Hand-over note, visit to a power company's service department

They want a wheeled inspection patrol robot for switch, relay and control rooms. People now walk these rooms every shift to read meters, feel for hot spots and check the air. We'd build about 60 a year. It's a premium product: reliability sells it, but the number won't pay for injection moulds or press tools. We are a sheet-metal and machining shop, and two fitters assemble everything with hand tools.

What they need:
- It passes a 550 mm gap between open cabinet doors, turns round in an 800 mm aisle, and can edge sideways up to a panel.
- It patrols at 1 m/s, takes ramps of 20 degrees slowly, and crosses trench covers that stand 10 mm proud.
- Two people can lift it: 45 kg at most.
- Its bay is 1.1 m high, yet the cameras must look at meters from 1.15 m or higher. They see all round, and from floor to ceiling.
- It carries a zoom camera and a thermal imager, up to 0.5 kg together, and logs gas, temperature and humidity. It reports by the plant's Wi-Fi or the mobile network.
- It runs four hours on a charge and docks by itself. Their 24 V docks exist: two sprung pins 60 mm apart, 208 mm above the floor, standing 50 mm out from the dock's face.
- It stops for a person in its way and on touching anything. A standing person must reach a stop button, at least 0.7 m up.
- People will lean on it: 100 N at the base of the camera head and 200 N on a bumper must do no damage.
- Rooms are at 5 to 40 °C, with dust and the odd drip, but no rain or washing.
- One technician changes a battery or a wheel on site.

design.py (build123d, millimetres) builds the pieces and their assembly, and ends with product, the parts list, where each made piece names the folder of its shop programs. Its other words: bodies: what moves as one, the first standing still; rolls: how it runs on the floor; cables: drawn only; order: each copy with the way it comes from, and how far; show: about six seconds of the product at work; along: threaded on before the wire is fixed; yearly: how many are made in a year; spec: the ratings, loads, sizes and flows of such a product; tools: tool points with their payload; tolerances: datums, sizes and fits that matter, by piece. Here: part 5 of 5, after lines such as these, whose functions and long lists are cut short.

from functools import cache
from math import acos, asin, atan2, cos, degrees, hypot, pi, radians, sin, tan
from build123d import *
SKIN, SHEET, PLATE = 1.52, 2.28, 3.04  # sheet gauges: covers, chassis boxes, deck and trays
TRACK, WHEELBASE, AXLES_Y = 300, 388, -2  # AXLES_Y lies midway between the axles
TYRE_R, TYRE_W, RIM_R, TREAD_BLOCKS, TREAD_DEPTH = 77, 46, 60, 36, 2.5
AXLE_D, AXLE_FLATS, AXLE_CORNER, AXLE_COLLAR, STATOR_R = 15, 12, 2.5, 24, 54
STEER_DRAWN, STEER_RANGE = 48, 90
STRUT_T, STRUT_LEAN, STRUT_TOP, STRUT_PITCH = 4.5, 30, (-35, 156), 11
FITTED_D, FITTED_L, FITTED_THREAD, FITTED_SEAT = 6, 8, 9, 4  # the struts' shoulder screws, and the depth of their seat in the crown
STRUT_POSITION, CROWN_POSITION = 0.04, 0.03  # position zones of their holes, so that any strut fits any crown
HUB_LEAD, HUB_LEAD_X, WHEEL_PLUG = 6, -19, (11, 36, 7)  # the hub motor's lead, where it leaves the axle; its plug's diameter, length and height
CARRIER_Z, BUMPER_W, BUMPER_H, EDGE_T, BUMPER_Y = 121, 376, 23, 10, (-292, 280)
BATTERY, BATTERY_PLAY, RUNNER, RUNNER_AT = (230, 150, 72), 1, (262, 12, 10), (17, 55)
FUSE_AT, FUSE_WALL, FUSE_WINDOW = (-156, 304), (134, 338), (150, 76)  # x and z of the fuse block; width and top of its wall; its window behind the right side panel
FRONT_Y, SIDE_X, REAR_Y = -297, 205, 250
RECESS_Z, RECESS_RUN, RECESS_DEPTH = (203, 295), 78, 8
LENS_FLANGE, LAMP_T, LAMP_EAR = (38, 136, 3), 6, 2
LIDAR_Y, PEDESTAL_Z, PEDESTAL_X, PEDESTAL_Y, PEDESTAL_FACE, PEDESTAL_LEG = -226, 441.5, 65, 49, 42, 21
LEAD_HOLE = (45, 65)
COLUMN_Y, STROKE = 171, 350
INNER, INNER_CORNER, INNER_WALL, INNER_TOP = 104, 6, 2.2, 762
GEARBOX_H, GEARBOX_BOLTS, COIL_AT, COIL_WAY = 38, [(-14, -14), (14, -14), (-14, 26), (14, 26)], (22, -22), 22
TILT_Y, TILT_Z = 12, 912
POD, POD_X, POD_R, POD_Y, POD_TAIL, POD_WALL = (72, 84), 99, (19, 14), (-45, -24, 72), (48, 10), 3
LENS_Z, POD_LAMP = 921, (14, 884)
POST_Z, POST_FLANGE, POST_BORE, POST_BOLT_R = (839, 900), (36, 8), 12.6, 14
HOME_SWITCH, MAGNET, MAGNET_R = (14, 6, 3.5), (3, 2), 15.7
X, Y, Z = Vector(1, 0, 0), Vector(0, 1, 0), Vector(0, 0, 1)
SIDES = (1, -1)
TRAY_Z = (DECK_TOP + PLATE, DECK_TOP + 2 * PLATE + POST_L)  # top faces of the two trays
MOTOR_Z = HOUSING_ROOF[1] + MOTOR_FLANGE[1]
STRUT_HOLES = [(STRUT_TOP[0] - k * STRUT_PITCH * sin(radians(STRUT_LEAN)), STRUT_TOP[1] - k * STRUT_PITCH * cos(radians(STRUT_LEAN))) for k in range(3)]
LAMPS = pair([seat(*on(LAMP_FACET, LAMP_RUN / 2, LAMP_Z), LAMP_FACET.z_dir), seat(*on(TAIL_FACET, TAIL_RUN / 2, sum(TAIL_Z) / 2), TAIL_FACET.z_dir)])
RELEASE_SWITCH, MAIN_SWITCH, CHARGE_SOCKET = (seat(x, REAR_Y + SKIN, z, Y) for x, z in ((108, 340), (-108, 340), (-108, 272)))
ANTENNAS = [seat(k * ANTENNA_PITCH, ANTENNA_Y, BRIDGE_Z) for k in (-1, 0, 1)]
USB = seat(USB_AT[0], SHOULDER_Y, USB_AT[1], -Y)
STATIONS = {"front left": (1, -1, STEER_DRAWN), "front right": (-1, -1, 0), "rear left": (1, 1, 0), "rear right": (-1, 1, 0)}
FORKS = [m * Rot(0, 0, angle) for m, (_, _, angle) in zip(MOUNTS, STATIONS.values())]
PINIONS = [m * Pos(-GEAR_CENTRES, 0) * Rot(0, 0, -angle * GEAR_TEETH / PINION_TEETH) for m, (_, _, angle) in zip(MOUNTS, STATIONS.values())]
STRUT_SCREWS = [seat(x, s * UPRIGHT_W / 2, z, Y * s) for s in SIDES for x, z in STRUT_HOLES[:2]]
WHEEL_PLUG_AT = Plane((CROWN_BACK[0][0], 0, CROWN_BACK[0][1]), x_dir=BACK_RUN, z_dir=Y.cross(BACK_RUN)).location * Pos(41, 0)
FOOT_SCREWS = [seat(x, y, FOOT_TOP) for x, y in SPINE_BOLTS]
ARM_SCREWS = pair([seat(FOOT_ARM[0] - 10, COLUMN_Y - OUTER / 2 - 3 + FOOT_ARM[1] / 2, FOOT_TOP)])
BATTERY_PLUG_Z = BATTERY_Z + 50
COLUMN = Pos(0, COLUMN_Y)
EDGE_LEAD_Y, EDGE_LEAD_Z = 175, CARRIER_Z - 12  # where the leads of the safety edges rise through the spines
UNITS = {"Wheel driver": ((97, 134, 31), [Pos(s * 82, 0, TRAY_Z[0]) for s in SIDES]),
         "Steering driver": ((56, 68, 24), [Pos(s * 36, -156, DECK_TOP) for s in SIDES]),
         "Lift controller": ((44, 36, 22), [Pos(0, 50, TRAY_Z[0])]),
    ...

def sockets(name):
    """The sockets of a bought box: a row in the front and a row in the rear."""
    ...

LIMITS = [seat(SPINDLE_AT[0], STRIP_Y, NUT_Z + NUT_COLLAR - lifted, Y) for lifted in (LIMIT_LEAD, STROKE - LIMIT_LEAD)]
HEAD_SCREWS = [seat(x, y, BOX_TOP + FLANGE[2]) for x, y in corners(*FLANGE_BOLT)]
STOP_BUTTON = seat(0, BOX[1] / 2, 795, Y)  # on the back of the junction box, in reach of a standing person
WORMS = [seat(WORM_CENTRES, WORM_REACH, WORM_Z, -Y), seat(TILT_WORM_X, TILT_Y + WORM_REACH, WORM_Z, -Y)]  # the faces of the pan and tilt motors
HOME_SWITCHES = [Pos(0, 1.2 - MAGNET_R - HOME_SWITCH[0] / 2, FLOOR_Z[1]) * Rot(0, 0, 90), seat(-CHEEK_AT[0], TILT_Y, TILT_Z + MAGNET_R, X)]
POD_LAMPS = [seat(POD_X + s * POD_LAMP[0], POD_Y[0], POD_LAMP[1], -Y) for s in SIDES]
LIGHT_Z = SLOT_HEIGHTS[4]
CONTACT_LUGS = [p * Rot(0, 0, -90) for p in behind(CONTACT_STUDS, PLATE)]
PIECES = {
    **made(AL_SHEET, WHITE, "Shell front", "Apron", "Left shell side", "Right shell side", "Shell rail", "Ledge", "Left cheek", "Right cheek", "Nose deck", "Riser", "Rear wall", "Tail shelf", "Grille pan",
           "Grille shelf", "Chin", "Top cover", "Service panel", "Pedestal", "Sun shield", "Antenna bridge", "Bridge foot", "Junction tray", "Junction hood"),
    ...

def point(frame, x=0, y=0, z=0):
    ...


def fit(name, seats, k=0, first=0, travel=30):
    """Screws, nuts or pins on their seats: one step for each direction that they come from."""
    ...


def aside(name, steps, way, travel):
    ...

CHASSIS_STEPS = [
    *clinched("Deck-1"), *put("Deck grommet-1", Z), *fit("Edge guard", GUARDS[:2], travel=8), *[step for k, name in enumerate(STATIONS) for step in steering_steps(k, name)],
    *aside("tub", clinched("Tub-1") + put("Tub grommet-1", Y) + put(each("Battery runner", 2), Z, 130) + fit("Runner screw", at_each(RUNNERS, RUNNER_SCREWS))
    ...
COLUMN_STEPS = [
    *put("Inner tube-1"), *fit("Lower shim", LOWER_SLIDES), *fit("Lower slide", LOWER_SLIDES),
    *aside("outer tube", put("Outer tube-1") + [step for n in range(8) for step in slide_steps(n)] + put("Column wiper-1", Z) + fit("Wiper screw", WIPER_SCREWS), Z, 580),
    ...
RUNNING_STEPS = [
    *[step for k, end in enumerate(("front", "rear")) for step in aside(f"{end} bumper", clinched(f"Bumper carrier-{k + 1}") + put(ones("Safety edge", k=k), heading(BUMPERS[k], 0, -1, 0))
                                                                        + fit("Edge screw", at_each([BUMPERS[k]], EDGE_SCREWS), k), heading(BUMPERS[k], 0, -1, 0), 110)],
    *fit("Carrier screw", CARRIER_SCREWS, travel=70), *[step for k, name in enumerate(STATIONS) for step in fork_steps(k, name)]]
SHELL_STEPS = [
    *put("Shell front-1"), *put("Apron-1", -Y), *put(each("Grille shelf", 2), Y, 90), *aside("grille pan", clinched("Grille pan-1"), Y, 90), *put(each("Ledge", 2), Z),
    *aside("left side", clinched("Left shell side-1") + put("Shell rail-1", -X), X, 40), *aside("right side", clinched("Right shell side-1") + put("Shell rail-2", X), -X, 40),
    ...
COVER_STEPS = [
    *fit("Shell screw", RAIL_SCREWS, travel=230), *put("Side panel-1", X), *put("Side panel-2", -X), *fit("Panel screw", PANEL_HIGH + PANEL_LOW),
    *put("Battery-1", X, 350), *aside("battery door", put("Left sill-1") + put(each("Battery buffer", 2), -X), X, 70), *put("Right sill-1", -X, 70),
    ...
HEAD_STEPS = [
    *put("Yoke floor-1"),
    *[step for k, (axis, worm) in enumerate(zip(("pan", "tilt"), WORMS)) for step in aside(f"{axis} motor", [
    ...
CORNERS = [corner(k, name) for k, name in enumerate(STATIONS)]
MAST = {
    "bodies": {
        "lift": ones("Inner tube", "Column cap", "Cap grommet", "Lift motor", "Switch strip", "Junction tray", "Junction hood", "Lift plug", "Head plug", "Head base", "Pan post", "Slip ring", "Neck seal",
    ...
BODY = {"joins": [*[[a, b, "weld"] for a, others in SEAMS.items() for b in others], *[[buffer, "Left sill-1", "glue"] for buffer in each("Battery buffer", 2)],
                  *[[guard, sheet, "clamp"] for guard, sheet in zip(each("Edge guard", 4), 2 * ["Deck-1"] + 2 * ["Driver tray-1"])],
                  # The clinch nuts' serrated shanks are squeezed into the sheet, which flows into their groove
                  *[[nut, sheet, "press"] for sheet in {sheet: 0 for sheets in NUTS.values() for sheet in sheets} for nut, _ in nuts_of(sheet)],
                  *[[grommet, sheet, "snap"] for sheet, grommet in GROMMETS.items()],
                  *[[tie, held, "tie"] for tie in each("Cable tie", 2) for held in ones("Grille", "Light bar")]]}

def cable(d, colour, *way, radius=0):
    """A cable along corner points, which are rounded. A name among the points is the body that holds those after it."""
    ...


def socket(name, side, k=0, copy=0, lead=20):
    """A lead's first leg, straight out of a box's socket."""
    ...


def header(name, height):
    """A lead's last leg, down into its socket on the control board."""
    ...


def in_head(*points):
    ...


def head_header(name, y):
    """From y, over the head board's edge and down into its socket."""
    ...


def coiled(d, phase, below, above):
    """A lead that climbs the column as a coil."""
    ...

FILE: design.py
def corner_leads(k, name):
    """Hub motor: out of the axle's collar, round the strut to its plug, then through crown and kingpin. Steering motor: from its encoder cap."""
    a, b, _ = STATIONS[name]
    copy, on_fork, (x, y, _) = SIDES.index(a), lambda *points: [point(FORKS[k], *p) for p in points], point(PINIONS[k])
    on_plug, half = lambda *runs: [point(FORKS[k] * WHEEL_PLUG_AT, run, 0, WHEEL_PLUG[2]) for run in runs], WHEEL_PLUG[1] / 2
    tail = cable(HUB_LEAD, SHEATH, f"{name} upright", *on_fork((HUB_LEAD_X, -AXLE_COLLAR / 2, TYRE_R), (HUB_LEAD_X, -42, TYRE_R)), f"{name} steer", *on_fork((-70, -42, 112)), *on_plug(half + 22, half))
    hub = cable(HUB_LEAD, SHEATH, f"{name} steer", *on_plug(-half, -half - 12.6), *on_fork((4.5, 0, 176.5), (4, 0, 218), (0, 0, 250)), "frame", *on_fork((0, 0, 310)), (a * TRACK / 2, b * 130, 310),
                (a * 118, b * 108, 256), *socket("Wheel driver", "rear" if b > 0 else "front", 4 if a > 0 else 0, copy, 26)[::-1])
    cap = MOTOR_Z + 89
    if b < 0:
        return [tail, hub, cable(4, SHEATH, (x - a * 16, y, cap), (a * 45, y - 20, cap), *socket("Steering driver", "front", 1 - copy, copy, 24)[::-1])]
    return [tail, hub, cable(4, SHEATH, (x, y - 16, cap), (x, y - 40, cap), (x, y - 40, 234), (a * 45, -70, 234), *socket("Steering driver", "rear", 1 - copy, copy)[::-1])]


def heavy_pair(colours, *way):
    """Two single cores of 6 mm2, side by side."""
    return [cable(5, colour, *[Vector(p) + Vector(1, 3, 1) * s for p in way]) for s, colour in zip(SIDES, colours)]


def over_fuses(k, height):
    """Up from a terminal of the fuse block's upper row, which is live while the main switch is on."""
    return socket("Fuse block", "rear", k, lead=height - FUSE_AT[1] - UNITS["Fuse block"][0][1] / 2)


def under_fuses(k, height):
    """Down from a terminal of its lower row: the battery, the contactor and the ways that this switches."""
    return socket("Fuse block", "front", k, lead=FUSE_AT[1] - UNITS["Fuse block"][0][1] / 2 - height)


SHEATH, LIVE = "black rubber", "red plastic"
COIL_R, COIL_TURNS, COIL_Z = 21, 12, (240, 690)
LANE, ABOVE, EDGE_LANE = 252, 325, 103.5  # free levels under and over the computer tray, and the gap at its ends
CABLES = [
    *[lead for k, name in enumerate(STATIONS) for lead in corner_leads(k, name)],
    *heavy_pair((LIVE, SHEATH), (BATTERY[0] / 2 + 9, 0, BATTERY_PLUG_Z), (144, 0, BATTERY_PLUG_Z), (144, 0, 170), (-18, -92.5, 170), (-18, -92.5, 243), (-110, -54, 243), *under_fuses(6, 243)[::-1]),
    *[cable(5, LIVE, *[p + Y * s * 3 for p in over_fuses(0, 358 - s * 3)], (-108 - s * 9, 150, 346 - s * 3), point(MAIN_SWITCH, s * 9, 0, -70), point(MAIN_SWITCH, s * 9, 0, -44)) for s in SIDES],
    *[cable(5, LIVE, *[p + Y * s * 3 for p in under_fuses(4, LANE)], (-40, -46 + s * 46, LANE), (0, -46 + s * 46, LANE), *socket("Contactor", side, lead=26)[::-1]) for s, side in zip(SIDES, ("rear", "front"))],
    cable(7, LIVE, *under_fuses(0, 243), (-128, 70, 243), (-112, 104, 236), *socket("Wheel driver", "rear", 2, 1, 34)[::-1]),
    cable(7, LIVE, *under_fuses(1, 243), (20, 60, 243), (56, 100, 243), *socket("Wheel driver", "rear", 2, 0, 34)[::-1]),
    cable(5, LIVE, *under_fuses(2, LANE), (-9, 10, LANE), *socket("Lift controller", "front", lead=22)[::-1]),
    *[cable(5, LIVE, *under_fuses(way, LANE - 10 * n), (x, y, LANE - 10 * n), (x, -88, LANE - 10 * n), *socket("Steering driver", "rear", 1 - n, 1 - n)[::-1]) for n, (way, x, y) in enumerate(((5, -62, -60), (3, 29, 20)))],
    cable(5, LIVE, *over_fuses(6, 350), (-180, -124, 350), *socket("Converter", "rear", 1, lead=24)[::-1]),
    cable(4, LIVE, *over_fuses(5, 350), *header("supply", 350)),
    cable(6, LIVE, *socket("Converter", "front", 0, lead=22), (-80, -133, TRAY_Z[1] + 16), socket("Computer", "front", 2)[0]),
    cable(6, LIVE, *socket("Converter", "front", 1, lead=30), (-72, -115, 338), (2, 34, 338), *socket("Router", "rear", 0, lead=28)[::-1]),
    cable(4, "#5b9bd5 plastic", *socket("Router", "rear", 1, lead=28), (2, 52, ABOVE), (-81, 100, ABOVE), *socket("Computer", "rear", 2, lead=30)[::-1]),
    cable(4, SHEATH, (8, -46, TRAY_Z[0] + 48), (14, -52, 254), (40, -EDGE_LANE - 4, 254), (40, -EDGE_LANE - 4, 300), *header("contactor", 300)),
    cable(3, SHEATH, (-14, -9, 300), *header("computer", 300)),
    cable(3, SHEATH, *socket("Wheel driver", "rear", 3, lead=36), (100, EDGE_LANE, 305), *header("drives", 305)),
    cable(3, SHEATH, *socket("Wheel driver", "rear", 1, lead=14), (30, 79, 230), (-30, 79, 230), *socket("Wheel driver", "rear", 3, 1, 14)[::-1]),
    cable(3, SHEATH, *socket("Wheel driver", "rear", 0, lead=14), (27.5, 81, 212), (27.5, 10, 212), *socket("Lift controller", "front", 1, lead=22)[::-1]),
    *[cable(3, SHEATH, *socket("Wheel driver", "front", 1 + 2 * k, k), (s * 58, -112, 226), (s * 27, -212, 232), *socket("Steering driver", "front", k, k, 22)[::-1]) for k, s in enumerate(SIDES)],
    cable(4, SHEATH, point(RELEASE_SWITCH, z=-40), (108, 120, 340), *header("release", 340)),
    cable(3, SHEATH, (0, BUMPER_Y[0], EDGE_LEAD_Z), (0, -EDGE_LEAD_Y, EDGE_LEAD_Z), (0, -EDGE_LEAD_Y, 305), *header("front edge", 305)),
    cable(3, SHEATH, (0, BUMPER_Y[1], EDGE_LEAD_Z), (0, EDGE_LEAD_Y, EDGE_LEAD_Z), (0, EDGE_LEAD_Y, 158), (0, 92, 158), (-20, 92, 180), (-20, 92, 225), (-20, EDGE_LANE, 255), (-20, EDGE_LANE, ABOVE),
          *header("rear edge", ABOVE)),
    cable(3, SHEATH, (56, FRONT_Y + RECESS_DEPTH + 10, LIGHT_Z), (56, -250, LIGHT_Z), (70, -200, 300), *header("light bar", 300)),
    *[cable(3, SHEATH, point(lamp, 0, 45, -SKIN - LENS_FLANGE[2] - LAMP_T), point(lamp, 0, 45, -32), (lamp.position.X * 0.85, lamp.position.Y * 0.5, ABOVE + 10), *header(f"lamp {k + 1}", ABOVE + 10))
      for k, lamp in enumerate(LAMPS)],
    cable(5, SHEATH, (0, LIDAR_Y, PEDESTAL_Z), (0, LIDAR_Y, ABOVE), *socket("Computer", "front", 5, lead=60)[::-1]),
    cable(4, SHEATH, point(USB, z=-26), point(USB, z=-55), (60, -70, 370), (-45, -100, 362), *socket("Computer", "front", 4, lead=30)[::-1]),
    cable(4, SHEATH, *socket("Gas module", "rear", 1, lead=30), (-72, -225, 280), (-58, -130, 280), socket("Computer", "front", 3)[0]),
    cable(6, SHEATH, point(CHARGE_SOCKET, z=-12), point(CHARGE_SOCKET, z=-32), (-76, 216, 285), (-76, 130, 368), *over_fuses(1, 368)[::-1]),
    *[cable(3, colour, point(lug, 4.7, 0, 9), point(lug, 4.7, 0, 20), (-72 - s * 2, 240 - s * 2, 222 + s * 4), (-72 - s * 2, 110, 330), *[p + Y * s * 2 for p in over_fuses(2, 348)[::-1]])
      for s, lug, colour in zip(SIDES, CONTACT_LUGS, (LIVE, SHEATH))],
    cable(3, SHEATH, (LEAD_HOLE[0], 20, 443), (LEAD_HOLE[0] + 2, LEAD_HOLE[1], 448), (LEAD_HOLE[0] + 2, LEAD_HOLE[1], 380), (-6, EDGE_LANE, 340), (-6, EDGE_LANE, 245),
          *socket("Lift controller", "rear", 0)[::-1]),
    *[cable(1.8, "#c98a72 plastic", point(place, z=-12), point(place, z=-48), (LEAD_HOLE[0] - 1.5, LEAD_HOLE[1] + 2 * k - 2, 462 + 8 * k), (LEAD_HOLE[0] - 1.5, LEAD_HOLE[1] + 2 * k - 2, 290), radius=45)
      for k, place in enumerate(ANTENNAS)],
    coiled(7, 0, [*socket("Lift controller", "rear", 1, lead=25), (10, 93, 154), *in_head((26, -22, 154), (26, -22, 204))], in_head((24, -18.5, 735), (24, -18.5, 799), (24, -38, 799))),
    cable(3, SHEATH, point(UNITS["Lift controller"][1][0] * sockets("Lift controller")["rear"][1], -5, 0, -4), (15, 88, 209), (20, EDGE_LANE, 245), (20, EDGE_LANE, 315), *header("stop", 315)),
    coiled(6, 180, [*header("head", 356)[::-1], (6, EDGE_LANE, 356), (6, EDGE_LANE, 245), (2, 92, 215), (2, 92, 166), *in_head((18, -22, 166), (18, -22, 204))],
           in_head((18.5, -24, 735), (18.5, -24, 797), (0, -40, 797))),
    # The head's lead branches behind the computer tray: both cameras' Ethernet and the RS-485 pair go to the router.
    *[cable(d, colour, (6, EDGE_LANE, z), (22, 91, z), (x, 91, z), *socket("Router", "front", k, lead=x - socket("Router", "front", k, lead=0)[1].X)[::-1])
      for k, (d, colour, x, z) in enumerate(((4, "#5b9bd5 plastic", 134, 291), (4, "#5b9bd5 plastic", 128, 285), (3, SHEATH, 120, 279)))],
    cable(5, SHEATH, "lift", *in_head((36, -42, 800), (58, -42, 800), (58, -4, 810), (26, -4, 810), (26, -25.5, 786), (26, -25.5, 743), (26, -0.5, 743))),
    cable(3, SHEATH, "lift", *in_head((32, -37, 780), (46, -12, 782), (40, 16, 795), point(STOP_BUTTON, -10.5, 0, -35))),
    *[cable(2, SHEATH, "lift", *in_head(point(limit, -12, 0, 4), point(limit, -20 - k, 0, 4), (-6, -14 + 3 * k, INNER_TOP - GEARBOX_H))) for k, limit in enumerate(LIMITS)],
    cable(4, SHEATH, "lift", *in_head((-16, -43, 805), (-52, -43, 810), (-52, 0, 800), (0, 0, 800), (0, 0, POST_Z[0]))),
    cable(3, SHEATH, "pan", *in_head((0, 0, POST_Z[0] + 31), (0, -2, 904), (0, -28, 918)), *head_header("slip ring", -28)),
    *[cable(2.5, SHEATH, "pan", *in_head(point(worm, 0, 14, -20)), *head_header(axis, point(worm, z=-20).Y)) for axis, worm in zip(("pan", "tilt"), WORMS)],
    *[cable(1.5, SHEATH, "pan", *in_head(point(switch, 0, 0, HOME_SWITCH[2]), *way), *head_header(axis, way[-1][1]))
      for axis, switch, way in zip(("pan", "tilt"), HOME_SWITCHES, ([(0, -24, 882), (40, -24, 900), (40, -24, 926), (40, 42, 926)], [(-39, TILT_Y + 4, 931), (-39, 42, 931)]))],

    # The cameras' leads rise from the shaft's window and loop round the board's rear edge; the loop gives 40 mm, and a quarter turn takes 14.
    *[cable(2.5, SHEATH, "tilt", *in_head((s * (POD_X - 17), TILT_Y, TILT_Z), (8 + s * 4, TILT_Y, TILT_Z)), "pan", *in_head((8 + s * 4, TILT_Y, 929), (8 + s * 4, 62, 927)), *head_header(name, 62))
      for s, name in zip(SIDES, ("zoom", "thermal"))],
    *[cable(1.5, SHEATH, "tilt", *in_head(point(lamp, z=-10), point(lamp, z=-30), point(lamp, 0, LENS_Z - 20 - POD_LAMP[1], -30))) for lamp in POD_LAMPS]]

product = {
    "name": "Wheeled inspection patrol robot",
    "yearly": 60,
    "pieces": PIECES,
    "tolerances": {"Strut": {"features": [{"at": (x, y, STRUT_T / 2), "d": FITTED_D, "size": "H7", "position": STRUT_POSITION} for x, y in STRUT_HOLES[:2]]},
                   "Crown": {"features": [{"at": point(screw, z=-STRUT_T - FITTED_SEAT / 2), "d": FITTED_D, "size": "H9", "position": CROWN_POSITION} for screw in STRUT_SCREWS]}},
    "bodies": {"frame": ["Deck-1"], **{name: copies for group in (*CORNERS, MAST) for name, copies in group["bodies"].items()}},
    **{key: [item for group in (BODY, *CORNERS, MAST) for item in group.get(key, [])] for key in ("joins", "joints", "loops", "stops", "bends", "couples", "springs", "drives")},
    "rolls": {"along": -Y, "wheels": [[f"{name} wheel", f"Tyre-{k + 1}"] for k, name in enumerate(STATIONS)]},
    "tools": [{"on": "Zoom bezel-1", "at": point(COLUMN, POD_X, POD_Y[0], LENS_Z), "payload_kg": 0.5}],
    # 24 V 20 Ah battery -> 40 A fuse -> main switch -> upper bus -> contactor -> lower bus, and negative bus -> battery: single cores of 6 mm2. Every way has its own fuse and two-core lead.
    #   lower bus: two wheel drivers (15 A, 1.5 mm2; each is set to draw 12 A at most; hub motors 7 A rated and 11 A peak on 1 mm2 phases, with encoders and brakes), two steering drivers
    #     (5 A, 0.5 mm2; 2.5 A at most; gear motors with encoders) and the lift controller (5 A, 0.5 mm2; worm motor 2.5 A, Hall counter, two limit switches, handset); one lead joins them
    #     to the control board with CAN, enable and brake release;
    #   upper bus: converter (5 A, 0.5 mm2), whose 12 V 8 A feed computer (with lidar, gas module and USB socket) and router (three antennas) on 1 mm2; control board (5 A, 0.5 mm2), with light
    #     bar, four lamps, horn and the contactor's coil; charge socket and dock contacts (10 A, 1 mm2), each behind a diode of its own, so that neither makes the other live. 36 A in all at most.
    #   head, from the control board through coiled lead, plug and slip ring (2 A a way, two returns), each feed fused there: 12 V 1 A for both cameras, the pod lamps, the home switches and
    #     the logic (0.7 A), and 12 V 2 A, through the contactor's auxiliary contact, for the two stepper drivers (four chopped windings and their work: 1.4 A).
    #     The same lead's other ten cores end at the router: two Ethernet links from the cameras, and RS-485 for the head board's commands.
    # Stop chain: stop button, release switch and both edges in series hold the drivers' enable. When it opens they brake at 2 m/s2; a second later a timer on the board drops the contactor,
    #   which cuts all eleven drives, and the brakes close on wheels that stand. To back off an obstacle the controller bridges that one edge, and only drives away from it.
    #   The stop button can't be bridged. The release switch opens the chain and lifts the brakes for pushing, from the battery or the charger.
    # The controller's limits: 1.2 m/s only ahead, on the level, column down and the lidar's field free; no driving unless the column is down; 0.08 m/s backward, sideways and within 0.5 m of
    #   an obstacle, from which it stops in 3.2 mm. Slopes over 10 degrees are taken nose uphill, column down, at 0.2 m/s and 0.3 m/s2, also when it stops.
    "cables": CABLES,
    "order": [*CHASSIS_STEPS, *aside("column", COLUMN_STEPS, Z, 130), *fit("Foot screw", FOOT_SCREWS), *fit("Arm screw", ARM_SCREWS), *RUNNING_STEPS, *aside("shell", SHELL_STEPS, Z, 610), *COVER_STEPS,
              # The head is plugged in and panned to face each base screw in turn: they stand 70.5 from its axis, and its front reaches 65.
              *aside("head", HEAD_STEPS, Z, 30), *fit("Base screw", HEAD_SCREWS, travel=20)],
    "show": [{"move": {"front left steer": -STEER_DRAWN}, "seconds": 0.5}, {"light": True, "seconds": 0.2}, {"move": {"roll": 400}, "seconds": 1.2},
             {"move": {"lift": STROKE, **{f"{name} steer": a * b * degrees(atan2(WHEELBASE, TRACK)) - drawn for name, (a, b, drawn) in STATIONS.items()}}, "seconds": 1.5},
             {"move": {"pan": 70, "tilt": 40}, "seconds": 1}, {"move": {"pan": -70, "tilt": -50}, "seconds": 1.4}, {"move": {"pan": 0, "tilt": 0, "lift": 0}, "seconds": 1.2}],
    "spec": {"size": [452, 564, 1000], "grams": 39000, "volts": 24, "watts": 110, "run_hours": 4,
             "loads": [{"on": "Head base-1", "newtons": 100, "way": Y}, {"on": "Bumper carrier-1", "newtons": 200, "way": Y}]},
}
